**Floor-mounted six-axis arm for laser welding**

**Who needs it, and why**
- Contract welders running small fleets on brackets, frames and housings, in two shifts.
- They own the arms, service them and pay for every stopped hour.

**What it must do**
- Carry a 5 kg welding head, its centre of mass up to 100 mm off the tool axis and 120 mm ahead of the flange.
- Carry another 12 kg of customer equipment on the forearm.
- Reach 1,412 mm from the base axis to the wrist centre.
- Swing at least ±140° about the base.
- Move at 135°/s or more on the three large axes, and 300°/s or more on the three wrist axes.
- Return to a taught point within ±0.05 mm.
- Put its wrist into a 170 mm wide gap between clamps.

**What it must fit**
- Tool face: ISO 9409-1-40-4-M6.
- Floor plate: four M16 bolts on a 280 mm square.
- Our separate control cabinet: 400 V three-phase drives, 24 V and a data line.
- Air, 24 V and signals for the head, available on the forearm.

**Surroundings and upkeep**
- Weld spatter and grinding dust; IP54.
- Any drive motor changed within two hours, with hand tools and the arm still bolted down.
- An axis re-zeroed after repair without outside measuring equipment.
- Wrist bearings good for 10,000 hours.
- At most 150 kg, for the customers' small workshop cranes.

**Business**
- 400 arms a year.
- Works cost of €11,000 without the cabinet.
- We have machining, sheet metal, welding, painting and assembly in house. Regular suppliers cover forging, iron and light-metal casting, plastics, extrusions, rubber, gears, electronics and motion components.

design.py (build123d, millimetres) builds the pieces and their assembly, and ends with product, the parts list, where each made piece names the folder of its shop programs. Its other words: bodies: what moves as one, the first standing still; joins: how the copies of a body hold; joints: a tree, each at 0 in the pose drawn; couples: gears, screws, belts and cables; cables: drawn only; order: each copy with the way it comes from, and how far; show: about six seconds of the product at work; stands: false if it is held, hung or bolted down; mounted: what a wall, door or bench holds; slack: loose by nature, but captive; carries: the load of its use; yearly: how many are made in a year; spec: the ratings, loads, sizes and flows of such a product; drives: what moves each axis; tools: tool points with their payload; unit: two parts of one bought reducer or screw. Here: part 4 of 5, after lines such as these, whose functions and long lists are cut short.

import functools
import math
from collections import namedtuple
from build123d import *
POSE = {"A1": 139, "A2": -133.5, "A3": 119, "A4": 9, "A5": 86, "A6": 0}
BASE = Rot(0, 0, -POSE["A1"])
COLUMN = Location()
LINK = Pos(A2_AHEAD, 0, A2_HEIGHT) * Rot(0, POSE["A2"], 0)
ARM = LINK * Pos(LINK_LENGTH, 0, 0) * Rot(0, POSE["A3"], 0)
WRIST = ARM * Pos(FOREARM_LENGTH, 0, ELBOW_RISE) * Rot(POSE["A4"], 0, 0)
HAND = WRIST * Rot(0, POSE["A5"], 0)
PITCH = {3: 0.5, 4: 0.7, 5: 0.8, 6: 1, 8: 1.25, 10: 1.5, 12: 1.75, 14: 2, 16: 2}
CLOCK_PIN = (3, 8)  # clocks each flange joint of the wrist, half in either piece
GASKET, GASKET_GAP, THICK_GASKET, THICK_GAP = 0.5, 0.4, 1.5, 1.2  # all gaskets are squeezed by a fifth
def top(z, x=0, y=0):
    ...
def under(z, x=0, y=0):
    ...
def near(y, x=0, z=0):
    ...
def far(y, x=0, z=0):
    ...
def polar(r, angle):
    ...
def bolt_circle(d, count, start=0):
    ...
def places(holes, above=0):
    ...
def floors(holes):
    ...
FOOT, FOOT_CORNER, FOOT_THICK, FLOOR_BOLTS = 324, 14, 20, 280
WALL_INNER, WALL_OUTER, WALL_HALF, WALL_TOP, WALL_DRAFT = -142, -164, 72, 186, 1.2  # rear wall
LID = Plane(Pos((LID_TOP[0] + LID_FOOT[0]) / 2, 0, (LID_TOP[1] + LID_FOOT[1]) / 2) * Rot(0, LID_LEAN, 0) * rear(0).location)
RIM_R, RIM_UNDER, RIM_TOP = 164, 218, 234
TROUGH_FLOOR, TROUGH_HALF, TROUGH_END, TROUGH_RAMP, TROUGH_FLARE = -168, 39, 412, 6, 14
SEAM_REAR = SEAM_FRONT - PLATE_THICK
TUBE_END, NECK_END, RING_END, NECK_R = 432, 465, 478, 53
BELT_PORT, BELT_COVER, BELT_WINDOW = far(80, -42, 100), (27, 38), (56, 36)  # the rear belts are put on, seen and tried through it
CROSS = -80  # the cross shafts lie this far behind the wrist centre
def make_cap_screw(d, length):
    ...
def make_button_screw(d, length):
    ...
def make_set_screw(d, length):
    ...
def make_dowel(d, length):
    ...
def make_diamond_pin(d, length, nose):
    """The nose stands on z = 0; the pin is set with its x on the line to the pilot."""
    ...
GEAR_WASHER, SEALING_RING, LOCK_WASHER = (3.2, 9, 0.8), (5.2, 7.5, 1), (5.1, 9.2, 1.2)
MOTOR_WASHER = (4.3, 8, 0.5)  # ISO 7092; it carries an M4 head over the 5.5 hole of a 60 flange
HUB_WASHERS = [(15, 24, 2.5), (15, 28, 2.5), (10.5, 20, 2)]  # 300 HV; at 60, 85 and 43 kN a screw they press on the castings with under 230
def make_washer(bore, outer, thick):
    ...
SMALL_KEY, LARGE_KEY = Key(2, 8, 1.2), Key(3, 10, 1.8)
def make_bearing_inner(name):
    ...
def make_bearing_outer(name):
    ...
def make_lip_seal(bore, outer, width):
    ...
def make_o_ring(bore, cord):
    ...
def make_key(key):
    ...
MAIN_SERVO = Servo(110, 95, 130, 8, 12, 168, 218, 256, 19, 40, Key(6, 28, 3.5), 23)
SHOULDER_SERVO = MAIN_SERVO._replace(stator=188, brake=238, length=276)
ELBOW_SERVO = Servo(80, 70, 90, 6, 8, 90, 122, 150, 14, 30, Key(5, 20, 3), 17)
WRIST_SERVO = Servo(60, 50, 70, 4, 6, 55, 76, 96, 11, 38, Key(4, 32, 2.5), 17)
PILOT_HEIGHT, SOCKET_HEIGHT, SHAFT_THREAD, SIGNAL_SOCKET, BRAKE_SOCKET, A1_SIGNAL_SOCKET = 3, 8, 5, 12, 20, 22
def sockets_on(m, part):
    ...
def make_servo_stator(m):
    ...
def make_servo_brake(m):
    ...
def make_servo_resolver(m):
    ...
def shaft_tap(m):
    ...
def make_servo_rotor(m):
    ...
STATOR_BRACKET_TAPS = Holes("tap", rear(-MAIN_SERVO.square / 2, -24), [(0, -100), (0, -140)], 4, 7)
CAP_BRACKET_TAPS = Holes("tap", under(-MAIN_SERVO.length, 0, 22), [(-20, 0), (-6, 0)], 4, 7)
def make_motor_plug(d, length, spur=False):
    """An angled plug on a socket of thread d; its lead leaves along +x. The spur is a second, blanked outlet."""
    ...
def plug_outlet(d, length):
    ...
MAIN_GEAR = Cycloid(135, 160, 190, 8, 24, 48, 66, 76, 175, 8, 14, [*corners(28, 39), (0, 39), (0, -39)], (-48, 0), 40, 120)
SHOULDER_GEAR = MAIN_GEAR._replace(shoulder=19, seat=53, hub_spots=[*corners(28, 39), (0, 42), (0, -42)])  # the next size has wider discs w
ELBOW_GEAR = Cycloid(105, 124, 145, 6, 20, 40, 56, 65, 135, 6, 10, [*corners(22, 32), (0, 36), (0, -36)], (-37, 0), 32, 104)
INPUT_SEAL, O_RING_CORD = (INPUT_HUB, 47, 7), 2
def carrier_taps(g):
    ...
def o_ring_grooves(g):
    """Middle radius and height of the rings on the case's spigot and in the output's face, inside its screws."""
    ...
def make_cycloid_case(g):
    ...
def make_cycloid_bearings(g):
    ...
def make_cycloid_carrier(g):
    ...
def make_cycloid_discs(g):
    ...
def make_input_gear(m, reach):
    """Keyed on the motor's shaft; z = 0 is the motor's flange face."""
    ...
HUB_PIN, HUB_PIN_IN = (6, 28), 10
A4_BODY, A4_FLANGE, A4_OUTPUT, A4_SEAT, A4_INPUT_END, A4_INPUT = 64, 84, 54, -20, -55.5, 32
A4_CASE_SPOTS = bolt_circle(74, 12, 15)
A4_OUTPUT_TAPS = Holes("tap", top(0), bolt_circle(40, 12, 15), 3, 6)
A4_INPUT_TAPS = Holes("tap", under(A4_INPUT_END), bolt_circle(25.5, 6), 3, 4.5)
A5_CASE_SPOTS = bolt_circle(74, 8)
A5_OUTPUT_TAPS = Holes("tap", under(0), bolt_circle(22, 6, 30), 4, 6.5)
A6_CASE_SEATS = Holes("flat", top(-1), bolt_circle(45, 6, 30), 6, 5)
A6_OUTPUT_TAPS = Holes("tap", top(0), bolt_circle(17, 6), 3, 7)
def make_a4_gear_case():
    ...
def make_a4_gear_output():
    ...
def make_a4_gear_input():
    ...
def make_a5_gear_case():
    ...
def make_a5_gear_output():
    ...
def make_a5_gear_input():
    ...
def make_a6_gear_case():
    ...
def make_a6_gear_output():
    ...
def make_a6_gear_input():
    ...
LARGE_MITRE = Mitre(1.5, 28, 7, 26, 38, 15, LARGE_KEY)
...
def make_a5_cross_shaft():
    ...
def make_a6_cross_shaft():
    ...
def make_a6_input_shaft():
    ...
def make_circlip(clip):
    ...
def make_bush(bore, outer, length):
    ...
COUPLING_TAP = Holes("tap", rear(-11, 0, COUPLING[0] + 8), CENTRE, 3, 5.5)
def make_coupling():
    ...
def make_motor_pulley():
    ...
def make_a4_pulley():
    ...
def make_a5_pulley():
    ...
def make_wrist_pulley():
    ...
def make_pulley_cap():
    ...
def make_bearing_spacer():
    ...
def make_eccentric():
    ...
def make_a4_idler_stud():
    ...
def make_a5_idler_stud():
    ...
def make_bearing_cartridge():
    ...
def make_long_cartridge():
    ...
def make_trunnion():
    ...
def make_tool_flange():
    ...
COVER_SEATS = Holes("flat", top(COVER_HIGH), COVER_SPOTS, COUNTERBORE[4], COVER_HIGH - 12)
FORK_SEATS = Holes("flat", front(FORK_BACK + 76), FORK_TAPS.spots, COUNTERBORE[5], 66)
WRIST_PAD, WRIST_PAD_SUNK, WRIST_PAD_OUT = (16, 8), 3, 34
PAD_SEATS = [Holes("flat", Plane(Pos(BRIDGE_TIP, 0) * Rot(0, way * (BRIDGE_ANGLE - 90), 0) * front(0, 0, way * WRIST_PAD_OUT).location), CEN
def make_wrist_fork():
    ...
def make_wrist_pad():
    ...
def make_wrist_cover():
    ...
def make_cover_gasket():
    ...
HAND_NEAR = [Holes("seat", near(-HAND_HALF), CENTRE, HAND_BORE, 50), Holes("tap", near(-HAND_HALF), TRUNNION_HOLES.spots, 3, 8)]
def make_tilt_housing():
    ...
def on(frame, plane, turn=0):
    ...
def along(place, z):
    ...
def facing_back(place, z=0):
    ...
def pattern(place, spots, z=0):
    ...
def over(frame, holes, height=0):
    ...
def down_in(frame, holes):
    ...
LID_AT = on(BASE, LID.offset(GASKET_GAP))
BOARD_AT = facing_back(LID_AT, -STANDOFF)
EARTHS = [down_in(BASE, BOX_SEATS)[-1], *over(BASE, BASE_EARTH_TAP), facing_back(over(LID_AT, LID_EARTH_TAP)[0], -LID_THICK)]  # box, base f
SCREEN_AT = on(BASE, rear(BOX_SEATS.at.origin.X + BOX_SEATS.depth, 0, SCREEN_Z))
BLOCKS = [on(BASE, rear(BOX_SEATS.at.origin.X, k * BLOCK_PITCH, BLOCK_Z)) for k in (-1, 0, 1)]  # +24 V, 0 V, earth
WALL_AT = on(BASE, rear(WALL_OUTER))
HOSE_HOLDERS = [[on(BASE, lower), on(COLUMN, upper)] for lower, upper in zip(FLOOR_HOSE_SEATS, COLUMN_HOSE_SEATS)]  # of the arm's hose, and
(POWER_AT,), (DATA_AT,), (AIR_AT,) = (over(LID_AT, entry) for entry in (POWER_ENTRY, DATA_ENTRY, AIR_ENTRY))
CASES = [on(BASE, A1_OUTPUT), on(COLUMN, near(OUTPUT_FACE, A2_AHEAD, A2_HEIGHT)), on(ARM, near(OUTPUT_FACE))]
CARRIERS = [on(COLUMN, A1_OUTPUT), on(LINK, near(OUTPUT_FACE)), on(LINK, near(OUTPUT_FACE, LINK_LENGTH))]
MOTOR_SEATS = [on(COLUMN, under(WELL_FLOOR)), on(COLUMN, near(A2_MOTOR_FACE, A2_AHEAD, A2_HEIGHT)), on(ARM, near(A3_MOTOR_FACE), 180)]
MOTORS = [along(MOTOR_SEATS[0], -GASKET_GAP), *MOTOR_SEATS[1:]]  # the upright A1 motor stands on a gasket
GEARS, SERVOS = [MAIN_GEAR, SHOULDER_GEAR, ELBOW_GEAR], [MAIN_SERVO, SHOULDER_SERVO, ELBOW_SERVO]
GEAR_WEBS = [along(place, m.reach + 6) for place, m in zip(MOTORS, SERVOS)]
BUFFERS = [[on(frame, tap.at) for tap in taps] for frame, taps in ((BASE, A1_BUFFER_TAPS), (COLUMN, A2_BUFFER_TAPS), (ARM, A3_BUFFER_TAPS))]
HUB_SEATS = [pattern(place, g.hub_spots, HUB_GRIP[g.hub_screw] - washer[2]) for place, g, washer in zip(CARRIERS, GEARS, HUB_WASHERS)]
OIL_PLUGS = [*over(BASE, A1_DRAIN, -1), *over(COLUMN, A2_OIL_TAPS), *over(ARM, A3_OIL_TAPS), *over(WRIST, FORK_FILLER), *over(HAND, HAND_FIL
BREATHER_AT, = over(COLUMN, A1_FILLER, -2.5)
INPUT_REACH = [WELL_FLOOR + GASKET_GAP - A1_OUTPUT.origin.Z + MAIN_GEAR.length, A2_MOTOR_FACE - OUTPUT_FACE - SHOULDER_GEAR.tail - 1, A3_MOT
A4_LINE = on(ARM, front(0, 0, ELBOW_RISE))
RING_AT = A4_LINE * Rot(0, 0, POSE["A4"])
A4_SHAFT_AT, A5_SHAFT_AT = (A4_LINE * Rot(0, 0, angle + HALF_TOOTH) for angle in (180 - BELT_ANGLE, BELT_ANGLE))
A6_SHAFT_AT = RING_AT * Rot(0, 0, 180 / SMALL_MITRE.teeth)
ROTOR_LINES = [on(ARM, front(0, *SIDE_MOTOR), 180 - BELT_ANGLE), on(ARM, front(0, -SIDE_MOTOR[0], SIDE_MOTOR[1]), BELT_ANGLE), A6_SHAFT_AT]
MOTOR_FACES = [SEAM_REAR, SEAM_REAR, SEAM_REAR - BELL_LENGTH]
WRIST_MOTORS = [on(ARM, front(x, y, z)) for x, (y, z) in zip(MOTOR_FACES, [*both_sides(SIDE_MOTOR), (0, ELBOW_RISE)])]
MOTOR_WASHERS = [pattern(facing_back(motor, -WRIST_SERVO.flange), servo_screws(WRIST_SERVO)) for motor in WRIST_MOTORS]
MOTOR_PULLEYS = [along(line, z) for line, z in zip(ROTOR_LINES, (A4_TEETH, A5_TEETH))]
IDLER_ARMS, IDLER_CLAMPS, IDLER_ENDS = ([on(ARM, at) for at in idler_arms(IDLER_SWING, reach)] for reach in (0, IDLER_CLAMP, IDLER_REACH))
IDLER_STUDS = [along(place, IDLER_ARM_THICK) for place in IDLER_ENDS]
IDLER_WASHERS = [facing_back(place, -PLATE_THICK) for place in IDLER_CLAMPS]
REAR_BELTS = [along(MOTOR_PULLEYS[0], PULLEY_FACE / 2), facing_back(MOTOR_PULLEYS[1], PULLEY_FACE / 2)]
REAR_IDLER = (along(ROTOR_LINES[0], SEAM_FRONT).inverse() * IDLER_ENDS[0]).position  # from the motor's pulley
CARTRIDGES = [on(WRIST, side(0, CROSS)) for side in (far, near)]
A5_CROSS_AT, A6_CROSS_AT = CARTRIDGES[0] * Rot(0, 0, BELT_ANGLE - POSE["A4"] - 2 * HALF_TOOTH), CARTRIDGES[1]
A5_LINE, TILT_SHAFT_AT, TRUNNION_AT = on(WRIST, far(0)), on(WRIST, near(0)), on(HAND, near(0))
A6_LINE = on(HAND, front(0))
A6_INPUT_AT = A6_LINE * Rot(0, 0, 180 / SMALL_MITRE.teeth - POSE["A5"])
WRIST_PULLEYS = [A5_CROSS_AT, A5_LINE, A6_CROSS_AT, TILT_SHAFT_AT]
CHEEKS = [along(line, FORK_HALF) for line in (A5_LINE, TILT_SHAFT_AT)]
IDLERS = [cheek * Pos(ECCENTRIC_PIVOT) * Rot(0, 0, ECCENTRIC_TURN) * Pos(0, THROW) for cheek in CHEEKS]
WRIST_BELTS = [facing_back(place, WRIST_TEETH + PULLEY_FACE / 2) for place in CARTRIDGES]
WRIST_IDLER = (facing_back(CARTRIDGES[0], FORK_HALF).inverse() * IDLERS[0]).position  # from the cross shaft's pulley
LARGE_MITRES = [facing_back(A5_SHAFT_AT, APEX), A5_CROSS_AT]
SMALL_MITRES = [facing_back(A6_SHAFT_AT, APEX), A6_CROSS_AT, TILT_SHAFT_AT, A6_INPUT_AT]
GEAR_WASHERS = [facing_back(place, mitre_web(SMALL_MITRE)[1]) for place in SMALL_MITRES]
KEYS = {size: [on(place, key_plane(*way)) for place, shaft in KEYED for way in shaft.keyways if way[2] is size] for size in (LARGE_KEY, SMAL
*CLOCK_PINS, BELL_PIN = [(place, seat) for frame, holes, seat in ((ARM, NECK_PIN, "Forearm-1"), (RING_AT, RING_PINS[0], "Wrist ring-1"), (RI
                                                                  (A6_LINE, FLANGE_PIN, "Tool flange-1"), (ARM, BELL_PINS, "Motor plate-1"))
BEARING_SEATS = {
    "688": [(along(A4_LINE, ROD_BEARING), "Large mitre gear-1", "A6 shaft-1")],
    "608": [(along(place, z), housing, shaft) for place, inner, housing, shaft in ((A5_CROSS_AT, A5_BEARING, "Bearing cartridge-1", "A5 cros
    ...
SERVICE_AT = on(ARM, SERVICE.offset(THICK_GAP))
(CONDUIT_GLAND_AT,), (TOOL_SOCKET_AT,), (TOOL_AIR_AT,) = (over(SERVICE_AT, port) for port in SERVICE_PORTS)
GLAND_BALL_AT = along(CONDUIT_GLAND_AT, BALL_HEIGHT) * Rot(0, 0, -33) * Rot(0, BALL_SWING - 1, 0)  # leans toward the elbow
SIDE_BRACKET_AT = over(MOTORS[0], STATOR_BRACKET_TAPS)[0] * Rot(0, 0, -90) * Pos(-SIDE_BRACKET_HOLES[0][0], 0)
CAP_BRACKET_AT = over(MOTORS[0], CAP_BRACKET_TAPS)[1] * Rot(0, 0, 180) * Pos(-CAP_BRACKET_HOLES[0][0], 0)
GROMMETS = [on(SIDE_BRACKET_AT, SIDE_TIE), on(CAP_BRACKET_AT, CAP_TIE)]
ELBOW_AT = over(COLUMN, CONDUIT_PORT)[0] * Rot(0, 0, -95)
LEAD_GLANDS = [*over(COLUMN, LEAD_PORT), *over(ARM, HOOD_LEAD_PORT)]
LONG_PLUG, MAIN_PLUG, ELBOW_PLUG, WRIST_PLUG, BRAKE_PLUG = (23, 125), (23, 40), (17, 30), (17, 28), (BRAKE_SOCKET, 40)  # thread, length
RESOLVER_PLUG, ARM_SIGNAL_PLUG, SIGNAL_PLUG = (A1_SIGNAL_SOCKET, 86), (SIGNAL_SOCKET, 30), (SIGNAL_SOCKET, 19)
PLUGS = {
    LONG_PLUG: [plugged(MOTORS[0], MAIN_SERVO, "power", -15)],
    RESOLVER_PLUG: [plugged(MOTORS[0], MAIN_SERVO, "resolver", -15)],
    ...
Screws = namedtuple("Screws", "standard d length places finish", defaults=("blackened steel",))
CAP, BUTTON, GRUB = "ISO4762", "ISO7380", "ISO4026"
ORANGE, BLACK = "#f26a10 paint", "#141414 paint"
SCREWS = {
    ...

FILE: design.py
    "Strap screw": Screws(CAP, 4, 14, over(LINK, STRAP_TAPS, HOLDER_SHEET + STRAP_FOOT)),
    "Adapter screw": Screws(CAP, 3, 8, over(A4_LINE, ADAPTER_HOLES)),
    "Shaft hub screw": Screws(CAP, 3, 12, pattern(facing_back(A4_LINE, HUB_SHOULDER), ADAPTER_TAPS.spots)),
    "A4 case screw": Screws(CAP, 3, 30, pattern(A4_LINE, A4_CASE_SPOTS, A4_FACE + A4_SEAT + 7)),
    "Ring screw": Screws(CAP, 3, 12, down_in(RING_AT, RING_SEATS)),
    "Fork screw": Screws(CAP, 5, 20, down_in(WRIST, FORK_SEATS)),
    "A5 case screw": Screws(CAP, 3, 12, pattern(CHEEKS[0], A5_CASE_SPOTS)),
    "Tilt screw": Screws(CAP, 4, 16, pattern(down_in(HAND, HAND_NEAR[0])[0], A5_OUTPUT_TAPS.spots)),
    "Trunnion screw": Screws(CAP, 3, 25, over(TRUNNION_AT, TRUNNION_HOLES)),
    "Cartridge screw": Screws(CAP, 3, 10, [place for seat in CARTRIDGES for place in over(seat, CARTRIDGE_HOLES)]),
    "Pulley screw": Screws(BUTTON, 3, 8, [along(place, WRIST_TEETH + PULLEY_FACE + PULLEY_CAP) for place in WRIST_PULLEYS]),
    "A6 case screw": Screws(CAP, 3, 25, down_in(along(A6_LINE, A6_FACE), A6_CASE_SEATS)),
    "Flange screw": Screws(CAP, 3, 12, down_in(A6_LINE, FLANGE_SEATS)),
    "Cover screw": Screws(CAP, 4, 20, [place for cheek in CHEEKS for place in down_in(along(cheek, GASKET_GAP), COVER_SEATS)], ORANGE),
    "Set screw": Screws(GRUB, 3, 5, [*[over(place, PULLEY_SET_TAP, -0.5)[0] for place in MOTOR_PULLEYS], *over(A6_SHAFT_AT, COUPLING_TAP, -0.5),
                                     *[over(place, MITRE_SET_TAP, -0.5)[0] for place in LARGE_MITRES]]),
    "Gear screw": Screws(BUTTON, 3, 6, [along(place, GEAR_WASHER[2]) for place in GEAR_WASHERS]),
    "Eccentric screw": Screws(BUTTON, 5, 20, [over(place, ECCENTRIC_HOLE)[0] for place in IDLERS]),
    **{f"{axis} idler screw": Screws(CAP, IDLER_SCREW, length, [along(place, length - IDLER_THREAD)]) for axis, place, length in zip(("A4", "A5"), IDLER_STUDS, IDLER_STUD_SCREWS)},
    "Idler clamp screw": Screws(CAP, IDLER_SCREW, 14, [along(place, IDLER_WASHER[2]) for place in IDLER_WASHERS]),
    "Plate screw": Screws(CAP, 5, 12, down_in(ARM, PLATE_SEATS)),
    "Post screw": Screws(CAP, 5, 12, down_in(ARM, POST_SEATS)),
    "Hood screw": Screws(CAP, 5, 16, down_in(ARM, HOOD_SEATS), ORANGE),
    "Drain screw": Screws(CAP, 4, 5, over(ARM, HOOD_DRAIN)),
    "Hatch screw": Screws(CAP, 4, 8, [place for taps in (HATCH_TAPS, BELT_COVER_TAPS) for place in over(ARM, taps, GASKET_GAP + HATCH_SHEET)], ORANGE),
    "Service screw": Screws(CAP, 4, 10, [place for seats in SERVICE_SEATS for place in down_in(SERVICE_AT, seats)]),
}


def screws(name):
    row = SCREWS[name]
    screw = {CAP: make_cap_screw, BUTTON: make_button_screw, GRUB: make_set_screw}[row.standard](row.d, row.length)
    return [place * screw for place in row.places]


def each(places, piece):
    return [place * piece for place in places]


def rings(size, make_ring):
    return each([seat[0] for seat in BEARING_SEATS[size]], make_ring(size))


def o_rings(g, which):
    r, z = o_ring_grooves(g)[which]
    return each([along(place, z) for place, gear in zip(CASES, GEARS) if gear is g], make_o_ring(2 * r - O_RING_CORD, O_RING_CORD))


if __name__ == "__main__":
    assembly = Compound(children=[
        BASE * make_base_frame(),  # Base frame-1
        BASE * make_drum(),  # Drum-1
        BASE * make_drum_cover(),  # Drum cover-1
        on(BASE, WALL_WINDOW.at) * make_harness_grommet(),  # Harness grommet-1
        WALL_AT * make_box_gasket(),  # Box gasket-1
        BASE * make_connector_box(),  # Connector box-1
        *each(EARTHS, make_earth_lug()),  # Earth terminal
        *each([along(place, LUG) for place in EARTHS], make_washer(*LOCK_WASHER)),  # Lock washer
        SCREEN_AT * make_screen_rail(),  # Screen rail-1
        *each(BLOCKS, make_distribution_block()),  # Distribution block
        *each(HOSE_HOLDERS[0], make_hose_holder(ARM_HOSE, ARM_BUNDLE)),  # Arm hose holder
        *each(HOSE_HOLDERS[1], make_hose_holder(COLUMN_HOSE, COLUMN_BUNDLE)),  # Column hose holder
        on(BASE, LID) * make_lid_gasket(),  # Lid gasket-1
        LID_AT * make_box_lid(),  # Box lid-1
        *each(pattern(facing_back(LID_AT), BOARD_HOLES), make_standoff()),  # Standoff
        BOARD_AT * make_resolver_board(),  # Resolver board-1
        POWER_AT * make_panel_socket(POWER_ENTRY.d),  # Power socket-1
        POWER_AT * make_cable_plug(POWER_ENTRY.d, PLUG_LENGTH),  # Power plug-1
        DATA_AT * make_panel_socket(DATA_ENTRY.d),  # Data socket-1
        DATA_AT * make_cable_plug(DATA_ENTRY.d, PLUG_LENGTH - 20),  # Data plug-1
        *each([AIR_AT, TOOL_AIR_AT], make_air_union()),  # Air fitting
        *each(BUFFERS[0], make_base_buffer()),  # Base buffer
        *each(BUFFERS[1], make_shoulder_buffer()),  # Shoulder buffer
        *each(BUFFERS[2], make_elbow_buffer()),  # Elbow buffer
        *each(OIL_PLUGS, make_set_screw(OIL_PLUG, 8)),  # Oil plug
        BREATHER_AT * make_breather(),  # Breather-1
        MOTORS[0] * make_motor_gasket(),  # Motor gasket-1
        CASES[0] * make_cycloid_case(MAIN_GEAR),  # Main reducer case-1
        CASES[0] * make_cycloid_bearings(MAIN_GEAR),  # Main reducer bearings-1
        CARRIERS[0] * make_cycloid_carrier(MAIN_GEAR),  # Main reducer carrier-1
        CARRIERS[0] * make_cycloid_discs(MAIN_GEAR),  # Main reducer discs-1
        *o_rings(MAIN_GEAR, 0),  # Main case O-ring
        *o_rings(MAIN_GEAR, 1),  # Main carrier O-ring
        CASES[1] * make_cycloid_case(SHOULDER_GEAR),  # Shoulder reducer case-1
        CASES[1] * make_cycloid_bearings(SHOULDER_GEAR),  # Shoulder reducer bearings-1
        CARRIERS[1] * make_cycloid_carrier(SHOULDER_GEAR),  # Shoulder reducer carrier-1
        CARRIERS[1] * make_cycloid_discs(SHOULDER_GEAR),  # Shoulder reducer discs-1
        *o_rings(SHOULDER_GEAR, 0),  # Shoulder case O-ring
        *o_rings(SHOULDER_GEAR, 1),  # Shoulder carrier O-ring
        CASES[2] * make_cycloid_case(ELBOW_GEAR),  # Elbow reducer case-1
        CASES[2] * make_cycloid_bearings(ELBOW_GEAR),  # Elbow reducer bearings-1
        CARRIERS[2] * make_cycloid_carrier(ELBOW_GEAR),  # Elbow reducer carrier-1
        CARRIERS[2] * make_cycloid_discs(ELBOW_GEAR),  # Elbow reducer discs-1
        *o_rings(ELBOW_GEAR, 0),  # Elbow case O-ring
        *o_rings(ELBOW_GEAR, 1),  # Elbow carrier O-ring
        *each([place * Pos(*g.pin, -HUB_PIN_IN) for place, g in zip(CARRIERS, GEARS)], make_diamond_pin(*HUB_PIN, HUB_PIN_IN)),  # Hub pin
        *each(HUB_SEATS[0], make_washer(*HUB_WASHERS[0])),  # A1 hub washer

        *each(HUB_SEATS[1], make_washer(*HUB_WASHERS[1])),  # A2 hub washer
        *each(HUB_SEATS[2], make_washer(*HUB_WASHERS[2])),  # A3 hub washer
        MOTORS[0] * make_input_gear(MAIN_SERVO, INPUT_REACH[0]),  # A1 input gear-1
        MOTORS[1] * make_input_gear(SHOULDER_SERVO, INPUT_REACH[1]),  # A2 input gear-1
        MOTORS[2] * make_input_gear(ELBOW_SERVO, INPUT_REACH[2]),  # A3 input gear-1
        *each(GEAR_WEBS, make_washer(*SEALING_RING)),  # Sealing ring
        *each([along(place, SEAL_DEPTH - INPUT_SEAL[2]) for place in MOTOR_SEATS], make_lip_seal(*INPUT_SEAL)),  # Input seal
        MOTORS[0] * make_servo_stator(MAIN_SERVO),  # Main motor stator-1
        MOTORS[0] * make_servo_brake(MAIN_SERVO),  # Main motor brake-1
        MOTORS[0] * make_servo_resolver(MAIN_SERVO),  # Main motor resolver-1
        MOTORS[0] * make_servo_rotor(MAIN_SERVO),  # Main motor rotor-1
        MOTORS[1] * make_servo_stator(SHOULDER_SERVO),  # Shoulder motor stator-1
        MOTORS[1] * make_servo_brake(SHOULDER_SERVO),  # Shoulder motor brake-1
        MOTORS[1] * make_servo_resolver(SHOULDER_SERVO),  # Shoulder motor resolver-1
        MOTORS[1] * make_servo_rotor(SHOULDER_SERVO),  # Shoulder motor rotor-1
        MOTORS[2] * make_servo_stator(ELBOW_SERVO),  # Elbow motor stator-1
        MOTORS[2] * make_servo_brake(ELBOW_SERVO),  # Elbow motor brake-1
        MOTORS[2] * make_servo_resolver(ELBOW_SERVO),  # Elbow motor resolver-1
        MOTORS[2] * make_servo_rotor(ELBOW_SERVO),  # Elbow motor rotor-1
        *each(WRIST_MOTORS, make_servo_stator(WRIST_SERVO)),  # Wrist motor stator
        *each(WRIST_MOTORS, make_servo_brake(WRIST_SERVO)),  # Wrist motor brake
        *each(WRIST_MOTORS, make_servo_resolver(WRIST_SERVO)),  # Wrist motor resolver
        *each(map(along, ROTOR_LINES, MOTOR_FACES), make_servo_rotor(WRIST_SERVO)),  # Wrist motor rotor
        *each([place for seats in MOTOR_WASHERS for place in seats], make_washer(*MOTOR_WASHER)),  # Motor washer
        *each(PLUGS[LONG_PLUG], make_motor_plug(*LONG_PLUG)),  # A1 power plug
        *each(PLUGS[RESOLVER_PLUG], make_motor_plug(*RESOLVER_PLUG, spur=True)),  # A1 resolver plug
        *each(PLUGS[MAIN_PLUG], make_motor_plug(*MAIN_PLUG)),  # Main motor plug
        *each(PLUGS[ELBOW_PLUG], make_motor_plug(*ELBOW_PLUG)),  # Elbow motor plug
        *each(PLUGS[BRAKE_PLUG], make_motor_plug(*BRAKE_PLUG)),  # Brake plug
        *each(PLUGS[ARM_SIGNAL_PLUG], make_motor_plug(*ARM_SIGNAL_PLUG)),  # Arm resolver plug
        *each(PLUGS[WRIST_PLUG], make_motor_plug(*WRIST_PLUG)),  # Wrist motor plug
        *each(PLUGS[SIGNAL_PLUG], make_motor_plug(*SIGNAL_PLUG)),  # Wrist resolver plug
        COLUMN * make_column(),  # Column-1
        on(COLUMN, under(RIM_UNDER)) * make_rim_seal(),  # Rim seal-1
        SIDE_BRACKET_AT * make_side_bracket(),  # Side bracket-1
        *each(GROMMETS, make_grommet()),  # Grommet
        CAP_BRACKET_AT * make_cap_bracket(),  # Cap bracket-1
        ELBOW_AT * make_conduit_elbow(),  # Conduit elbow-1
        *each(LEAD_GLANDS, make_lead_gland()),  # Lead gland
        LINK * make_link_arm(),  # Link arm-1
        on(LINK, near(TROUGH_FLOOR)) * make_conduit_plate(),  # Conduit plate-1
        on(LINK, near(TROUGH_FLOOR - HOLDER_SHEET)) * make_conduit_sleeve(),  # Conduit sleeve-1
        *each([on(LINK, near(TROUGH_FLOOR - HOLDER_SHEET, x)) for x in STRAPS], make_conduit_strap()),  # Conduit strap
        ARM * make_forearm(),  # Forearm-1
        on(ARM, BELT_PORT) * make_belt_gasket(),  # Belt gasket-1
        on(ARM, BELT_PORT.offset(GASKET_GAP)) * make_belt_cover(),  # Belt cover-1
        *each([facing_back(place, CLOCK_PIN[1]) for place, _ in CLOCK_PINS], make_diamond_pin(*CLOCK_PIN, CLOCK_PIN[1] / 2)),  # Clock pin
        BELL_PIN[0] * make_dowel(*CLOCK_PIN),  # Bell pin-1
        *each(over(ARM, PLATE_PINS, -7), make_dowel(*PLATE_PIN)),  # Plate pin
        ARM * make_motor_plate(),  # Motor plate-1
        facing_back(A4_LINE, SEAM_REAR) * make_motor_bell(),  # Motor bell-1
        *each(pattern(on(ARM, PLATE_REAR), POSTS), make_hood_post()),  # Hood post
        on(ARM, PLATE_REAR) * make_hood_gasket(),  # Hood gasket-1
        ARM * make_hood(),  # Hood-1
        on(ARM, HATCH) * make_hatch_gasket(),  # Hatch gasket-1
        on(ARM, HATCH.offset(GASKET_GAP)) * make_hatch(),  # Hatch-1
        on(ARM, SERVICE) * make_service_gasket(),  # Service gasket-1
        SERVICE_AT * make_service_plate(),  # Service plate-1
        CONDUIT_GLAND_AT * make_conduit_gland(),  # Conduit gland-1
        GLAND_BALL_AT * make_gland_ball(),  # Gland ball-1
        TOOL_SOCKET_AT * make_tool_socket(),  # Tool socket-1
        TOOL_SOCKET_AT * make_dust_cap(),  # Dust cap-1
        *each(MOTOR_PULLEYS, make_motor_pulley()),  # Motor pulley
        *each(REAR_BELTS, make_belt(REAR_BELT, LARGE_PULLEY, REAR_SPAN, REAR_IDLER)),  # Rear belt
        *each(over(ARM, IDLER_PINS, -CLOCK_PIN[1] / 2), make_dowel(*CLOCK_PIN)),  # Idler pin
        *each(IDLER_ARMS, make_idler_arm()),  # Idler arm
        IDLER_STUDS[0] * make_a4_idler_stud(),  # A4 idler stud-1
        IDLER_STUDS[1] * make_a5_idler_stud(),  # A5 idler stud-1
        *each(IDLER_WASHERS, make_washer(*IDLER_WASHER)),  # Idler washer
        facing_back(A4_SHAFT_AT, A4_TEETH + PULLEY_FACE) * make_a4_pulley(),  # A4 pulley-1
        facing_back(A5_SHAFT_AT, A5_TEETH + PULLEY_FACE) * make_a5_pulley(),  # A5 pulley-1
        facing_back(A4_SHAFT_AT, A4_TEETH) * make_circlip(CIRCLIP),  # Circlip-1
        facing_back(A6_SHAFT_AT, ROD_BEARING) * make_circlip(ROD_CIRCLIP),  # Rod circlip-1
        A6_SHAFT_AT * make_coupling(),  # Coupling-1
        A4_SHAFT_AT * make_a4_shaft(),  # A4 shaft-1
        A5_SHAFT_AT * make_a5_shaft(),  # A5 shaft-1
        A6_SHAFT_AT * make_a6_shaft(),  # A6 shaft-1
        A4_LINE * make_shaft_hub(),  # Shaft hub-1
        A4_LINE * make_input_adapter(),  # Input adapter-1
        A4_LINE * make_wrist_neck(),  # Wrist neck-1
        along(A4_LINE, A4_FACE) * make_a4_gear_case(),  # A4 reducer case-1
        along(RING_AT, A4_FACE) * make_a4_gear_output(),  # A4 reducer output-1
        along(A4_LINE, A4_FACE) * make_a4_gear_input(),  # A4 wave generator-1
        facing_back(A4_LINE, NECK_END) * make_lip_seal(*A4_SEAL),  # A4 seal-1
        RING_AT * make_wrist_ring(),  # Wrist ring-1
        WRIST * make_wrist_fork(),  # Wrist fork-1
        *each([down_in(WRIST, seat)[0] for seat in PAD_SEATS], make_wrist_pad()),  # Wrist pad
        *each(LARGE_MITRES, make_mitre_gear(LARGE_MITRE)),  # Large mitre gear
        *each(SMALL_MITRES, make_mitre_gear(SMALL_MITRE)),  # Small mitre gear
        *each(GEAR_WASHERS, make_washer(*GEAR_WASHER)),  # Gear washer
        *each([along(place, LARGE_MITRE.back - SHIM) for place in LARGE_MITRES], make_washer(*LARGE_SHIM)),  # Large shim
        *each([along(place, SMALL_MITRE.back - SHIM) for place in SMALL_MITRES], make_washer(*SMALL_SHIM)),  # Small shim
        *each([facing_back(A4_LINE, ROD_BUSH_SEATS[0]), along(A4_LINE, ROD_BUSH_SEATS[1])], make_bush(*ROD_BUSH)),  # Rod bush
        along(A4_LINE, TUBE_BUSH_SEAT) * make_bush(*TUBE_BUSH),  # Tube bush-1
        *each([A6_CROSS_AT, TILT_SHAFT_AT], make_bearing_spacer()),  # Bearing spacer
        facing_back(A5_CROSS_AT, OUTER_BEARING) * make_washer(*SPACER_RING),  # Spacer ring-1
        *each(IDLERS, make_eccentric()),  # Eccentric
        *each(KEYS[LARGE_KEY], make_key(LARGE_KEY)),  # Large key
        *each(KEYS[SMALL_KEY], make_key(SMALL_KEY)),  # Small key
        CARTRIDGES[0] * make_bearing_cartridge(),  # Bearing cartridge-1
        CARTRIDGES[1] * make_long_cartridge(),  # Long cartridge-1
        A5_CROSS_AT * make_a5_cross_shaft(),  # A5 cross shaft-1
        *each([A6_CROSS_AT, TILT_SHAFT_AT], make_a6_cross_shaft()),  # A6 cross shaft
        *each(WRIST_PULLEYS, make_wrist_pulley()),  # Wrist pulley
        *each([along(place, WRIST_TEETH + PULLEY_FACE) for place in WRIST_PULLEYS], make_pulley_cap()),  # Pulley cap
        *each(WRIST_BELTS, make_belt(WRIST_BELT, SMALL_PULLEY, -CROSS, WRIST_IDLER)),  # Wrist belt
        along(A5_LINE, HAND_HALF) * make_a5_gear_case(),  # A5 reducer case-1
        on(HAND, far(HAND_HALF)) * make_a5_gear_output(),  # A5 reducer output-1
        along(A5_LINE, HAND_HALF) * make_a5_gear_input(),  # A5 wave generator-1
        *each(CHEEKS, make_cover_gasket()),  # Cover gasket
        *each([along(cheek, GASKET_GAP) for cheek in CHEEKS], make_wrist_cover()),  # Wrist cover
        HAND * make_tilt_housing(),  # Tilt housing-1
        TRUNNION_AT * make_trunnion(),  # Trunnion-1
        along(TRUNNION_AT, A5_SEAL_SEAT) * make_lip_seal(*A5_SEAL),  # A5 seal-1
        A6_INPUT_AT * make_a6_input_shaft(),  # A6 input shaft-1
        along(A6_LINE, A6_FACE) * make_a6_gear_case(),  # A6 reducer case-1
        along(A6_LINE, A6_FACE) * make_a6_gear_output(),  # A6 reducer output-1
        along(A6_INPUT_AT, A6_FACE) * make_a6_gear_input(),  # A6 wave generator-1
        A6_LINE * make_tool_flange(),  # Tool flange-1
        *rings("688", make_bearing_outer),  # Bearing 688 outer
        *rings("688", make_bearing_inner),  # Bearing 688 inner
        *rings("608", make_bearing_outer),  # Bearing 608 outer
        *rings("608", make_bearing_inner),  # Bearing 608 inner
        *rings("6001", make_bearing_outer),  # Bearing 6001 outer
        *rings("6001", make_bearing_inner),  # Bearing 6001 inner
        *rings("6802", make_bearing_outer),  # Bearing 6802 outer
        *rings("6802", make_bearing_inner),  # Bearing 6802 inner
        *rings("6805", make_bearing_outer),  # Bearing 6805 outer
        *rings("6805", make_bearing_inner),  # Bearing 6805 inner
        *rings("6810", make_bearing_outer),  # Bearing 6810 outer
        *rings("6810", make_bearing_inner),  # Bearing 6810 inner
        *rings("6902", make_bearing_outer),  # Bearing 6902 outer
        *rings("6902", make_bearing_inner),  # Bearing 6902 inner
        *screws("Drum screw"),  # Drum screw
        *screws("Box screw"),  # Box screw
        *screws("Earth screw"),  # Earth screw
        *screws("Rail screw"),  # Rail screw
        *screws("Block screw"),  # Block screw
        *screws("Holder screw"),  # Holder screw
        *screws("Lid screw"),  # Lid screw
        *screws("Board screw"),  # Board screw
        *screws("Buffer screw"),  # Buffer screw
        *screws("A1 case screw"),  # A1 case screw
        *screws("A2 case screw"),  # A2 case screw
        *screws("A3 case screw"),  # A3 case screw
        *screws("A1 hub screw"),  # A1 hub screw
        *screws("A2 hub screw"),  # A2 hub screw
        *screws("A3 hub screw"),  # A3 hub screw
        *screws("A1 motor screw"),  # A1 motor screw
        *screws("A2 motor screw"),  # A2 motor screw
        *screws("A3 motor screw"),  # A3 motor screw
        *screws("A4 motor screw"),  # A4 motor screw
        *screws("A5 motor screw"),  # A5 motor screw
        *screws("A6 motor screw"),  # A6 motor screw
        *screws("Input gear screw"),  # Input gear screw
        *screws("Bracket screw"),  # Bracket screw
        *screws("Strap screw"),  # Strap screw
        *screws("Adapter screw"),  # Adapter screw
        *screws("Shaft hub screw"),  # Shaft hub screw
        *screws("A4 case screw"),  # A4 case screw
        *screws("Ring screw"),  # Ring screw
        *screws("Fork screw"),  # Fork screw
        *screws("A5 case screw"),  # A5 case screw
        *screws("Tilt screw"),  # Tilt screw
        *screws("Trunnion screw"),  # Trunnion screw
        *screws("Cartridge screw"),  # Cartridge screw
        *screws("Pulley screw"),  # Pulley screw
        *screws("A6 case screw"),  # A6 case screw
        *screws("Flange screw"),  # Flange screw
        *screws("Cover screw"),  # Cover screw
        *screws("Set screw"),  # Set screw
        *screws("Gear screw"),  # Gear screw
        *screws("Eccentric screw"),  # Eccentric screw
        *screws("A4 idler screw"),  # A4 idler screw
        *screws("A5 idler screw"),  # A5 idler screw
        *screws("Idler clamp screw"),  # Idler clamp screw
        *screws("Plate screw"),  # Plate screw
        *screws("Post screw"),  # Post screw
        *screws("Hood screw"),  # Hood screw
        *screws("Drain screw"),  # Drain screw
        *screws("Hatch screw"),  # Hatch screw
        *screws("Service screw"),  # Service screw
    ])


# ---- Conduit, harness and leads
def xyz(vector):
    return [round(v, 5) + 0.0 for v in vector]


def lay(body, frame, *points):
    return [(body, (frame * Pos(point)).position) for point in points]


def straight(body, place, *heights):
    return lay(body, place, *[(0, 0, z) for z in heights])


def headings(stations):
    steps = [b - a for (_, a), (_, b) in zip(stations, stations[1:])]
    return [way.normalized() for way in (steps[0], *[a / a.length ** 2 + b / b.length ** 2 for a, b in zip(steps, steps[1:])], steps[-1])]


def cable(d, finish, stations):
    return {"d": d, "finish": finish, "through": [[body, xyz(point), xyz(way)] for (body, point), way in zip(stations, headings(stations))]}


def bundle(stations, count, d):
    """The ways of leads that lie side by side on a circle about one way."""
    strands, side = [[] for _ in range(count)], Vector(0, 0, 1)
    for (body, point), way in zip(stations, headings(stations)):
        side = (side - way * side.dot(way)).normalized()
        for strand, (u, v) in zip(strands, bolt_circle(d, count)):
            strand.append((body, point + side * u + way.cross(side) * v))
    return strands


LOOP_R, LOOP_LEG = 122, 130


def rolling_loop(way, hose, holders):
    """A lying U round the pedestal, which rolls at half A1's speed. Its spring lays one leg on the floor and the other against the column; pedestal, rear wall and drum guide it.
    The two loops go opposite ways, each in a greased corrugated hose from holder to holder."""
    start, low, high = way * LOOP_LEG + POSE["A1"] / 2, FOOT_THICK + 1.5 + hose / 2, RIM_UNDER - 0.5 - hose / 2
    bend = (high - low) / 2
    lower = [(a, low) for a in range(way * 75, round(start), way * 30)]
    u_turn = [(start + way * math.degrees(u / LOOP_R), low + bend + v) for u, v in (polar(bend, a) for a in (-60, -30, 0, 30, 60))]
    upper = [(a, high) for a in range(way * 75, round(start) - POSE["A1"], way * 30)][::-1]
    ends = [lay(body, holder, (HOSE_HOLDER[1], 0, HOSE_HEIGHT), (HOSE_HOLDER[0] / 2, 0, HOSE_HEIGHT)) for body, holder in zip(("base", "column"), holders)]
    legs = [lay(body, frame, *[(*polar(LOOP_R, 180 + a), z) for a, z in leg]) for body, frame, leg in (("base", BASE, lower + u_turn), ("column", COLUMN, upper))]
    return ends[0] + legs[0] + legs[1] + ends[1][::-1]


def through_loop(loop, holders):
    lower, upper = (lay(body, holder, (-HOSE_HOLDER[0] / 2, 0, HOSE_HEIGHT)) for body, holder in zip(("base", "column"), holders))
    return lower + loop + upper


def through_wall(y):
    return lay("base", BASE, *[(x, y, WALL_WINDOW.at.origin.Z) for x in (WALL_OUTER - 8, WALL_OUTER, WALL_INNER)])


def into_plug(body, size, k):
    return straight(body, PLUGS[size][k] * plug_outlet(*size), 4, 0)


def from_power(k):
    return straight("base", POWER_AT * Pos(polar(10, 40 * k)), -5, -14)


def in_clip(k, *heights):
    return lay("base", SCREEN_AT, *[(-SCREEN_CLIPS[k][0], v, SCREEN_HEIGHT) for v in heights])


def from_clip(k):
    return in_clip(k, 4, -4)


def to_block(block, way):
    return straight("base", BLOCKS[block] * Pos(BLOCK_WAYS[way]), BLOCK[2] + 4, BLOCK[2] - 8)


def core(clip, block, way):
    """One core, from the end of its lead over to a distribution block."""
    start, end = in_clip(clip, 4, 8), to_block(block, way)
    return start + [("base", (start[1][1] + end[0][1]) / 2 + Plane(SCREEN_AT).z_dir * (10 + 3 * block))] + end


def from_board(k):
    return straight("base", BOARD_AT * Pos(BOARD_JACKS[k]), BOARD_THICK, 16)


# Power leads are screened: 4 x 1 mm2 for A1 and A2, 4 x 0.5 with a brake pair for A3 to A6. Resolver leads have four screened pairs.
POWER_LEAD, LEAD, TOOL_LEAD, EARTH_LEAD, PHASES, CORE = 8, 5, 6, 3, 4, 2
POWER_CLIPS, BRAKE_CLIPS = (5, 6, 2, 0, 1, 3), (4, 7, 2, 0, 1, 3)  # where the phases and earths, and the brake pairs, of A1 to A6 leave the screen rail
RED, DARK, GREEN_YELLOW = "#b5281c rubber", "black rubber", "#8fb51c rubber"
# The lower run has 590 free and the upper 460: enough for the arm reaching forward, and for the elbow folded
CONDUIT_RUN = (lay("column", ELBOW_AT, (12, 0, ELBOW_HEIGHT), (ELBOW_REACH + 2, 0, ELBOW_HEIGHT)) + lay("column", COLUMN, (-146, -143, 324), (-132, -210, 313), (-81, -259, 304), (-7, -269, 306))
               + lay("link arm", LINK, (30, -213, 87), *[(x, SLEEVE_Y, 0) for x in (SLEEVE[0] - 2, STRAPS[0], STRAPS[-1], SLEEVE[1] + 2)], (470, -203, -12), (551, -226, -27))
               + lay("forearm", ARM, (-7, -234, 42), (-81, -195, 93)) + straight("forearm", GLAND_BALL_AT, BALL_MOUTH, -3))
ARM_LOOP, COLUMN_LOOP = rolling_loop(1, ARM_HOSE, HOSE_HOLDERS[0]), rolling_loop(-1, COLUMN_HOSE, HOSE_HOLDERS[1])
ARM_WAY = through_wall(ARM_LEADS_Y) + through_loop(ARM_LOOP, HOSE_HOLDERS[0]) + lay("column", COLUMN, (-123, -18, RIM_UNDER + 12)) + straight("column", ELBOW_AT, -20, 2) + CONDUIT_RUN[1:] + straight("forearm", CONDUIT_GLAND_AT, -FITTING_STUD)
ARM_LEADS = bundle(ARM_WAY, 9, ARM_BUNDLE - POWER_LEAD)  # the air tube lies in their middle
COLUMN_LEADS = bundle(through_wall(COLUMN_LEADS_Y) + through_loop(COLUMN_LOOP, HOSE_HOLDERS[1]) + straight("column", LEAD_GLANDS[0], -92, -20, 21), 6, COLUMN_BUNDLE - POWER_LEAD)
ROUND_COLLAR = lay("column", COLUMN, (-112, 52, 378), (-78, 100, 350), (-10, 130, 328))
TO_A2, TO_A3 = bundle(ROUND_COLLAR, 3, 8), bundle(straight("forearm", LEAD_GLANDS[1], -LEAD_STUD, 21) + lay("forearm", ARM, (-98, 124, 120), (-20, 122, 92)), 2, 7)


def over_bell(x):
    return lay("forearm", ARM, (x, -47, 133), (x, -34, 155), (x, 0, 168), (x, 34, 155), (x, 46, 135))


def to_wrist(size, k, *points):
    return lay("forearm", ARM, *points) + into_plug("forearm", size, k)


def to_earth(k, side=0):
    return lay("base", EARTHS[k], (6.8, 8 * side, 32), (6.8, 0, 19), (6.8, 0, 15))


CABLES = [
    cable(18, "#e8601c rubber", straight("base", POWER_AT, PLUG_LENGTH, PLUG_LENGTH + 12) + lay("base", BASE, (-380, 70, 178), (-418, 82, 150), (-442, 96, 90), (-476, 118, 32), (-512, 172, 9), (-593, 248, 9))),
    cable(10, "#2c6b1c rubber", straight("base", DATA_AT, PLUG_LENGTH - 20, PLUG_LENGTH - 14) + lay("base", BASE, (-362, -52, 105), (-362, -25, 45), (-335, 45, 7), (-343, 115, 5), (-405, 164, 5), (-477, 196, 5), (-568, 260, 5))),
    cable(CONDUIT, "black plastic", CONDUIT_RUN), cable(ARM_HOSE, "black plastic", ARM_LOOP), cable(COLUMN_HOSE, "black plastic", COLUMN_LOOP),
    cable(EARTH_LEAD, GREEN_YELLOW, from_power(8) + to_earth(1, -1)),
    cable(EARTH_LEAD, GREEN_YELLOW, to_earth(1, 1)[::-1] + lay("base", BLOCKS[2], (-14, 6, 33)) + to_block(2, 7)),
    cable(EARTH_LEAD, GREEN_YELLOW, to_earth(0, 1)[::-1] + lay("base", BLOCKS[1], (10, 4, 50)) + to_block(2, 6)),
    cable(EARTH_LEAD, GREEN_YELLOW, to_earth(0, -1)[::-1] + lay("base", BASE, (-228, -30, 116), (-232, 30, 96)) + to_earth(2)),

    *[cable(PHASES, DARK, from_power(k) + in_clip(clip, 12, 4)) for k, clip in enumerate(POWER_CLIPS)],  # three cores in a sleeve
    *[cable(CORE, GREEN_YELLOW, core(clip, 2, way)) for way, clip in enumerate(sorted(POWER_CLIPS))],
    *[cable(CORE, finish, core(clip, block, way)) for block, finish in enumerate((RED, DARK)) for way, clip in enumerate(sorted(BRAKE_CLIPS))],
    *[cable(CORE, finish, from_power(6 + block) + to_block(block, 7)) for block, finish in enumerate((RED, DARK))],
    cable(LEAD, DARK, straight("base", DATA_AT * Pos(0, 3), -5, -28) + from_board(6)[::-1]),
    cable(POWER_LEAD, RED, from_clip(5) + COLUMN_LEADS[0] + lay("column", COLUMN, (-104, 48, 368), (-90, 104, 370), (-60, 130, 374), (-32, 110, 386), (-46, 76, 400), (-86, 62, 404), (-138, 48, 399)) + into_plug("column", LONG_PLUG, 0)),
    cable(LEAD, RED, from_clip(4) + COLUMN_LEADS[1] + lay("column", COLUMN, (-104, 26, 376), (-83, 24, 420), (-83, 24, 440)) + into_plug("column", BRAKE_PLUG, 0)),
    cable(LEAD, RED, from_board(0) + COLUMN_LEADS[2] + lay("column", COLUMN, (-100, 52, 366), (-52, 72, 385), (-18, 70, 450), (-14, 66, 506), (-48, 58, 527), (-96, 44, 521)) + into_plug("column", RESOLVER_PLUG, 0)),
    *[cable(d, DARK, source + COLUMN_LEADS[k + 3] + TO_A2[k] + lay("column", COLUMN, (60, y, 335)) + into_plug("column", *plug))
      for k, (d, source, y, *plug) in enumerate(((POWER_LEAD, from_clip(6), 140, MAIN_PLUG, 0), (LEAD, from_clip(7), 196, BRAKE_PLUG, 1), (LEAD, from_board(1), 226, ARM_SIGNAL_PLUG, 0)))],
    *[cable(d, DARK, source + ARM_LEADS[k] + over_bell(x) + TO_A3[k] + lay("forearm", ARM, (42, y, 55)) + into_plug("forearm", *plug))
      for k, (d, source, x, y, *plug) in enumerate(((POWER_LEAD, from_clip(2), -120, 88, ELBOW_PLUG, 0), (LEAD, from_board(2), -128, 132, ARM_SIGNAL_PLUG, 1)))],
    cable(POWER_LEAD, DARK, from_clip(0) + ARM_LEADS[2] + over_bell(-147) + to_wrist(WRIST_PLUG, 0, (-172, 54, 120), (-196, 53, 98))),
    cable(LEAD, DARK, from_board(3) + ARM_LEADS[3] + over_bell(-139) + to_wrist(SIGNAL_PLUG, 0, (-165, 60, 110), (-188, 60, 92))),
    cable(POWER_LEAD, DARK, from_clip(1) + ARM_LEADS[4] + to_wrist(WRIST_PLUG, 1, (-150, -53, 117), (-180, -54, 114), (-198, -54, 96))),
    cable(LEAD, DARK, from_board(4) + ARM_LEADS[5] + to_wrist(SIGNAL_PLUG, 1, (-142, -55, 108), (-168, -50, 95), (-188, -39, 89))),
    cable(POWER_LEAD, DARK, from_clip(3) + ARM_LEADS[6] + to_wrist(WRIST_PLUG, 2, (-152, -52, 136), (-190, -52, 143), (-230, -50, 137))),
    cable(LEAD, DARK, from_board(5) + ARM_LEADS[7] + to_wrist(SIGNAL_PLUG, 2, (-150, -44, 138), (-185, -28, 155), (-228, -2, 157))),
    cable(TOOL_LEAD, DARK, straight("base", DATA_AT * Pos(0, -3), -5, -17) + ARM_LEADS[8] + lay("forearm", ARM, (-155, -42, 119), (-200, -42, 119)) + straight("forearm", TOOL_SOCKET_AT, -TOOL_STUD - 4, -TOOL_STUD)),
    cable(AIR_TUBE, "#2a5fb5 rubber", straight("base", AIR_AT, 13 - AIR_STUD, -AIR_STUD - 8) + ARM_WAY + lay("forearm", ARM, (-160, -38, 128)) + straight("forearm", TOOL_AIR_AT, -AIR_STUD - 5, 13 - AIR_STUD)),
]


# ---- Pieces, bodies, joints and order of assembly
def copies(name, *numbers):
    return [f"{name}-{k}" for k in numbers or range(1, len(SCREWS[name].places) + 1)]


def first(*names):
    return [f"{name}-1" for name in names]


def all_of(*names):
    return [copy for name in names for copy in copies(name)]


def up(place, sign=1):
    return xyz(Plane(place).z_dir * sign)


def made(material, finish, *names):
    return {name: {"folder": name.lower().replace(" ", "_"), "material": material, "finish": finish} for name in names}


def thread(male, d, pitch, start, end):
    return {"male": male, "d": d, "pitch": pitch, "from": xyz(start), "to": xyz(end)}


def stud(d, pitch, z0, z1, male=True):
    return thread(male, d, pitch, (0, 0, z0), (0, 0, z1))


def tapped(holes):
    return [thread(False, holes.d, PITCH[holes.d], a.position, b.position) for a, b in zip(places(holes), floors(holes))]


def bought(name, material, finish, grams, threads=None):
    return {"bought": name, "material": material, "finish": finish, "grams": grams} | ({"threads": threads} if threads else {})


def motor_pieces(size, m, rating, grams):
    name = f"AC servo motor {m.square} flange, 400 V, {rating}, with 24 V brake, resolver and winding sensor"
    taps = {"stator": tapped(STATOR_BRACKET_TAPS), "resolver": tapped(CAP_BRACKET_TAPS)} if m is MAIN_SERVO else {}
    return {f"{size} motor {part}": bought(name, "aluminium 6063-T6", BLACK, round(share * grams),
                                           [thread(True, d, 1, at.offset(SOCKET_HEIGHT).origin, at.origin) for _, at, d in sockets_on(m, part)] + taps.get(part, []))
            for part, share in (("stator", 0.55), ("brake", 0.18), ("resolver", 0.05))} | {
        f"{size} motor rotor": bought(name, "steel C45", "bright steel", round(0.22 * grams), m is not WRIST_SERVO and tapped(shaft_tap(m)))}


def reducer_pieces(size, g, name, grams, inputs):
    shares = {"case": 0.33, "bearings": 0.05, "carrier": 0.37, "discs": 0.25}
    return ({f"{size} reducer {part}": bought(name, "alloy steel 42CrMo4", "bright steel", round(share * grams), part == "carrier" and tapped(carrier_taps(g))) for part, share in shares.items()}
            | {f"{axis} input gear": bought(name, "case-hardening steel 16MnCr5", "bright steel", weight) for axis, weight in inputs.items()}
            | {f"{size} {part} O-ring": {"bought": f"ORING {2 * r - O_RING_CORD:g}x{O_RING_CORD}", "material": "rubber NBR"} for part, (r, _) in zip(("case", "carrier"), o_ring_grooves(g))})


def wave_pieces(axis, name, grams, output_taps, input_threads=None):
    return {f"{axis} reducer case": bought(name, "alloy steel 42CrMo4", "#6a6a66 paint" if axis == "A6" else "bright steel", round(0.52 * grams)),
            f"{axis} reducer output": bought(name, "alloy steel 42CrMo4", "bright steel", round(0.3 * grams), tapped(output_taps)),
            f"{axis} wave generator": bought(name, "alloy steel 42CrMo4", "bright steel", round(0.18 * grams), input_threads)}


def lip_seal(size, grams):
    return bought("rotary shaft seal {} x {} x {}, type A, nbr".format(*size), "rubber", "black rubber", grams)


def motor_plug(size, use, grams):
    return bought(f"keyed angled {use} plug M{size[0]}, {size[1]} long", "PA6-GF30", "black plastic", grams, [stud(size[0], 1, 1, SOCKET_HEIGHT, False)])


def panel_socket(entry, use, depth=5):
    return bought(f"keyed circular panel socket M{entry.d}, rear-release crimp contacts, {use}", "brass", "nickel", 2 * entry.d, [stud(entry.d, entry.pitch, 0, -depth), stud(entry.d, entry.pitch, SOCKET_TOP, 4)])


def diamond_pin(size, grams):
    return bought("diamond locating pin {} x {}, straight, shank m6, hardened and ground".format(*size), "bearing steel 100Cr6", "bright steel", grams)


def shim_ring(size, grams):
    return bought("shim ring {:g} x {:g} x {:g}, steel, DIN 988".format(*size), "spring steel", "bright steel", grams)


BALL_GLAND = "ball gland with locking ring and seal for corrugated conduit 42, M36x1.5"
PIECES = {
    **made("cast iron", ORANGE, "Base frame"),
    **made("aluminium A356", ORANGE, "Connector box", "Column", "Link arm", "Forearm", "Hood", "Wrist fork", "Wrist cover", "Tilt housing"),  # the foundry delivers those that bear load in T6
    **made("aluminium 6061-T6", ORANGE, "Box lid", "Service plate", "Wrist neck"),
    **made("aluminium 5052-H32", ORANGE, "Hatch", "Belt cover"),
    **made("aluminium 6061-T6", BLACK, "Motor plate"),
    **made("aluminium 6061-T6", "aluminium", "Motor bell", "Hood post", "Bearing cartridge", "Long cartridge"),
    **made("aluminium 7075-T6", "aluminium", "Motor pulley", "A4 pulley", "A5 pulley", "Wrist pulley"),
    **made("steel DC01", BLACK, "Drum", "Drum cover", "Conduit plate"),
    **made("stainless steel 304", "stainless steel", "Side bracket", "Cap bracket", "Pulley cap"),
    **made("steel C45", "bright steel", "A4 shaft", "Shaft hub", "A5 cross shaft", "A6 cross shaft", "A6 input shaft", "Trunnion"),
    **made("hardened shaft steel", "bright steel", "A5 shaft", "A6 shaft"),
    **made("free-cutting steel 11SMnPb30", "bright steel", "Bearing spacer", "Eccentric"),
    **made("steel C45", "blackened steel", "Wrist ring", "Tool flange"),
    **made("PA6-GF30", "black plastic", "Conduit sleeve", "Conduit strap"),
    **made("rubber NBR", "black rubber", "Box gasket", "Lid gasket", "Hood gasket", "Hatch gasket", "Service gasket", "Cover gasket", "Belt gasket"),
    **made("TPU", "black rubber", "Base buffer", "Shoulder buffer", "Elbow buffer"),
    **made("felt", "black felt", "Rim seal"),
    **made("FR4", "green plastic", "Resolver board"),
    **made("aluminium 7075-T6", "aluminium", "Input adapter"),
    **made("mild steel S235", "zinc steel", "Idler arm"),
    **made("free-cutting steel 11SMnPb30", "bright steel", "A4 idler stud", "A5 idler stud"),
    **motor_pieces("Main", MAIN_SERVO, "1500 W, 4.8 N m, to 4500 rpm", 8000),
    **motor_pieces("Shoulder", SHOULDER_SERVO, "1800 W, 6 N m, to 4500 rpm", 8900),
    **motor_pieces("Elbow", ELBOW_SERVO, "750 W, 2.4 N m, to 5000 rpm", 3500),
    **motor_pieces("Wrist", WRIST_SERVO, "200 W, 0.64 N m, to 6500 rpm", 1400),
    **reducer_pieces("Main", MAIN_GEAR, "two-stage cycloidal reducer, size 40, 121 to 1, 412 N m, with main bearings", 9300, {"A1": 330}),
    **reducer_pieces("Shoulder", SHOULDER_GEAR, "two-stage cycloidal reducer, size 60, compact, 121 to 1, 600 N m, with main bearings", 9800, {"A2": 120}),
    **reducer_pieces("Elbow", ELBOW_GEAR, "two-stage cycloidal reducer, size 20, 105 to 1, 167 N m, with main bearings", 4700, {"A3": 180}),
    **wave_pieces("A4", "strain wave reducer, size 17, hollow shaft 19, 50 to 1, 16 N m", 1000, A4_OUTPUT_TAPS, tapped(A4_INPUT_TAPS)),
    **wave_pieces("A5", "strain wave reducer, size 20, flat, with input shaft, 50 to 1, 17 N m", 650, A5_OUTPUT_TAPS, tapped(SHAFT_END_TAP._replace(at=top(SHAFT_END - HAND_HALF)))),
    **wave_pieces("A6", "strain wave reducer, size 14, short, with input bearing, 50 to 1, 5.4 N m", 340, A6_OUTPUT_TAPS),
    **{f"Bearing {size} {ring}": {"bought": f"BEARING {size}"} for size in ("688", "608", "6001", "6805", "6902") for ring in ("outer", "inner")},
    **{f"Bearing 6802 {ring}": bought("deep groove ball bearing 6802-2RS C3, 15 x 24 x 5", "bearing steel 100Cr6", "bright steel", 3.7) for ring in ("outer", "inner")},
    **{f"Bearing 6810 {ring}": bought("deep groove ball bearing 6810, 50 x 65 x 7", "bearing steel 100Cr6", "bright steel", 25) for ring in ("outer", "inner")},
    **{f"{size} mitre gear": bought(f"mitre gear, module {g.module}, {g.teeth} teeth, hardened and ground, low backlash, bore {g.bore} with keyway", "case-hardening steel 16MnCr5", "bright steel", grams, threads)
       for size, g, grams, threads in (("Large", LARGE_MITRE, 85, tapped(MITRE_SET_TAP)), ("Small", SMALL_MITRE, 14, None))},
    **{f"{size} key": bought(f"parallel key DIN6885 A {k.width} x {k.width} x {k.length}, steel C45", "steel C45", "bright steel", grams) for size, k, grams in (("Large", LARGE_KEY, 0.66), ("Small", SMALL_KEY, 0.24))},
    **{f"{where} belt": bought(f"timing belt round-tooth {BELT_PITCH} mm, {BELT_WIDTH} wide, endless, {count * BELT_PITCH} long, {count} teeth", "rubber", "black rubber", 8) | {"flexible": True}
       for where, count in (("Rear", REAR_BELT), ("Wrist", WRIST_BELT))},
    "Coupling": bought("keyed shaft coupling, bores 11 and 8", "aluminium 7075-T6", "aluminium", 26, tapped(COUPLING_TAP)),
    **{name: bought(f"shaft circlip DIN 471 {c.shaft} x {c.thick}, groove {c.groove} x {c.width}", "spring steel", "blackened steel", grams) | {"flexible": True}
       for name, c, grams in (("Circlip", CIRCLIP, 1.8), ("Rod circlip", ROD_CIRCLIP, 0.2))},
    **{name: bought("sintered bronze bush {} x {} x {}".format(*size), "sintered bronze", "bronze", grams) for name, size, grams in (("Rod bush", ROD_BUSH, 1.8), ("Tube bush", TUBE_BUSH, 12))},
    "Large shim": shim_ring(LARGE_SHIM, 0.27), "Small shim": shim_ring(SMALL_SHIM, 0.16), "Spacer ring": shim_ring(SPACER_RING, 0.8),
    "Input seal": lip_seal(INPUT_SEAL, 16), "A4 seal": lip_seal(A4_SEAL, 50), "A5 seal": lip_seal(A5_SEAL, 11),
    "Oil plug": bought("taper screw plug DIN906 M10x1, steel, hexagon socket 5", "mild steel S235", "blackened steel", 3.9, [stud(OIL_PLUG, 1, 0, -8)]),
    "Breather": bought("gearbox breather valve M10x1 taper, splash-proof, opens at 0.2 bar", "brass", "brass", 14, [stud(OIL_PLUG, 1, 0, -8)]),
    "Motor gasket": bought("motor flange gasket for a 110 flange, steel foil coated with nbr, 0.4 thick", "steel DC01", "black rubber", 12),
    "Hub pin": diamond_pin(HUB_PIN, 5), "Plate pin": {"bought": "ISO2338 {}x{}".format(*PLATE_PIN)},
    "Clock pin": diamond_pin(CLOCK_PIN, 0.4), "Bell pin": {"bought": "ISO2338 {}x{}".format(*CLOCK_PIN)},
    "Idler pin": {"bought": "ISO2338 {}x{}".format(*CLOCK_PIN)}, "Idler washer": {"bought": f"ISO7089 M{IDLER_SCREW}"},
    "A1 hub washer": bought("small washer ISO7092 M14, 24 x 2.5, hardened steel 300 HV", "steel C45", "blackened steel", 5.4),
    "A2 hub washer": {"bought": "ISO7089 M14", "finish": ORANGE}, "A3 hub washer": {"bought": "ISO7089 M10", "finish": ORANGE},
    "Motor washer": bought("small washer ISO7092 M4, 8 x 0.5, hardened steel 300 HV", "steel C45", "blackened steel", 0.14),
    "Lock washer": bought("spring lock washer M5, DIN 127 B, {} x {} x {}".format(*LOCK_WASHER), "spring steel", "zinc steel", 0.4),
    "Wrist pad": bought("round polyurethane stop pad {} x {}, 90 Shore A".format(*WRIST_PAD), "TPU", "black rubber", 1.9),
    "Gear washer": bought("large washer ISO7093 M3, 9 x 0.8, zinc steel", "mild steel S235", "zinc steel", 0.35),
    "Sealing ring": bought("flat sealing ring DIN 7603 5 x 7.5 x 1, copper, for M5", "copper", "copper", 0.2),
    "Harness grommet": bought("split cable-entry grommet for a 56 mm hole, two ways", "rubber", "black rubber", 26),
    "Standoff": bought("brass board pillar M3 x 10, male and female", "brass", "brass", 2.2, [stud(3, 0.5, 0, -STANDOFF_STUD), stud(3, 0.5, STANDOFF, STANDOFF - 6, False)]),
    "Earth terminal": bought("angled crimp ring terminal M5, for two leads of 1.5 mm2", "copper", "tin", 1),
    "Screen rail": bought("EMC screen clamp rail on two posts, eight spring clips", "brass", "tin", 57),
    "Distribution block": bought("push-in terminal block, 8 ways in common, 0.14 to 2.5 mm2, 690 V 24 A, screw flanges", "PA6", "grey plastic", 14),
    **{f"{name} hose holder": bought(f"hinged end clamp for corrugated conduit {d}, with locking rib and strain relief insert", "PA6", "black plastic", grams)
       for name, d, grams in (("Arm", ARM_HOSE, 20), ("Column", COLUMN_HOSE, 19))},
    "Power socket": panel_socket(POWER_ENTRY, "23 poles, 500 V 16 A"),
    "Data socket": panel_socket(DATA_ENTRY, "17 poles, 60 V 4 A"),
    "Tool socket": panel_socket(SERVICE_PORTS[1], "12 poles, 60 V 4 A", TOOL_STUD),
    "Dust cap": bought(f"screw-on dust cap for a socket M{TOOL_THREAD}", "PA6", "black plastic", 5, [stud(TOOL_THREAD, 1.5, 5, SOCKET_TOP, False)]),
    **{f"{use} plug": bought(f"keyed circular cable plug M{entry.d}, with cord grip", "PA6-GF30", "black plastic", 4 * entry.d, [stud(entry.d, entry.pitch, 5, SOCKET_TOP, False)])
       for use, entry in (("Power", POWER_ENTRY), ("Data", DATA_ENTRY))},
    "A1 power plug": motor_plug(LONG_PLUG, "4-pole 630 V 16 A power", 120), "A1 resolver plug": motor_plug(RESOLVER_PLUG, "12-pole 30 V screened signal", 80),
    "Main motor plug": motor_plug(MAIN_PLUG, "4-pole 630 V 16 A power", 45), "Elbow motor plug": motor_plug(ELBOW_PLUG, "7-pole 630 V 9 A power and brake", 25),
    "Brake plug": motor_plug(BRAKE_PLUG, "2-pole 60 V 4 A brake", 35), "Arm resolver plug": motor_plug(ARM_SIGNAL_PLUG, "sealed 8-pole 30 V screened signal", 14),
    "Wrist motor plug": motor_plug(WRIST_PLUG, "7-pole 630 V 9 A power and brake", 24), "Wrist resolver plug": motor_plug(SIGNAL_PLUG, "8-pole 30 V screened signal", 10),
    "Air fitting": bought("push-in pneumatic bulkhead union M14x1, 6 mm tube at both ends", "brass", "nickel", 33, [stud(AIR_THREAD, 1, 0, -AIR_STUD)]),
    "Grommet": bought("open cable grommet, bore 6, for a 9 hole in 3 sheet", "rubber", "black rubber", 0.5),
    "Lead gland": bought("multi-lead cable gland M32x1.5 with slit sealing insert", "PA6", "black plastic", 24, [stud(LEAD_THREAD, 1.5, 0, -LEAD_STUD)]),
    "Conduit elbow": bought("swivel elbow with locking ring and seal for corrugated conduit 42, M36x1.5", "PA6", "black plastic", 70, [stud(FITTING_THREAD, 1.5, 0, -FITTING_STUD)]),
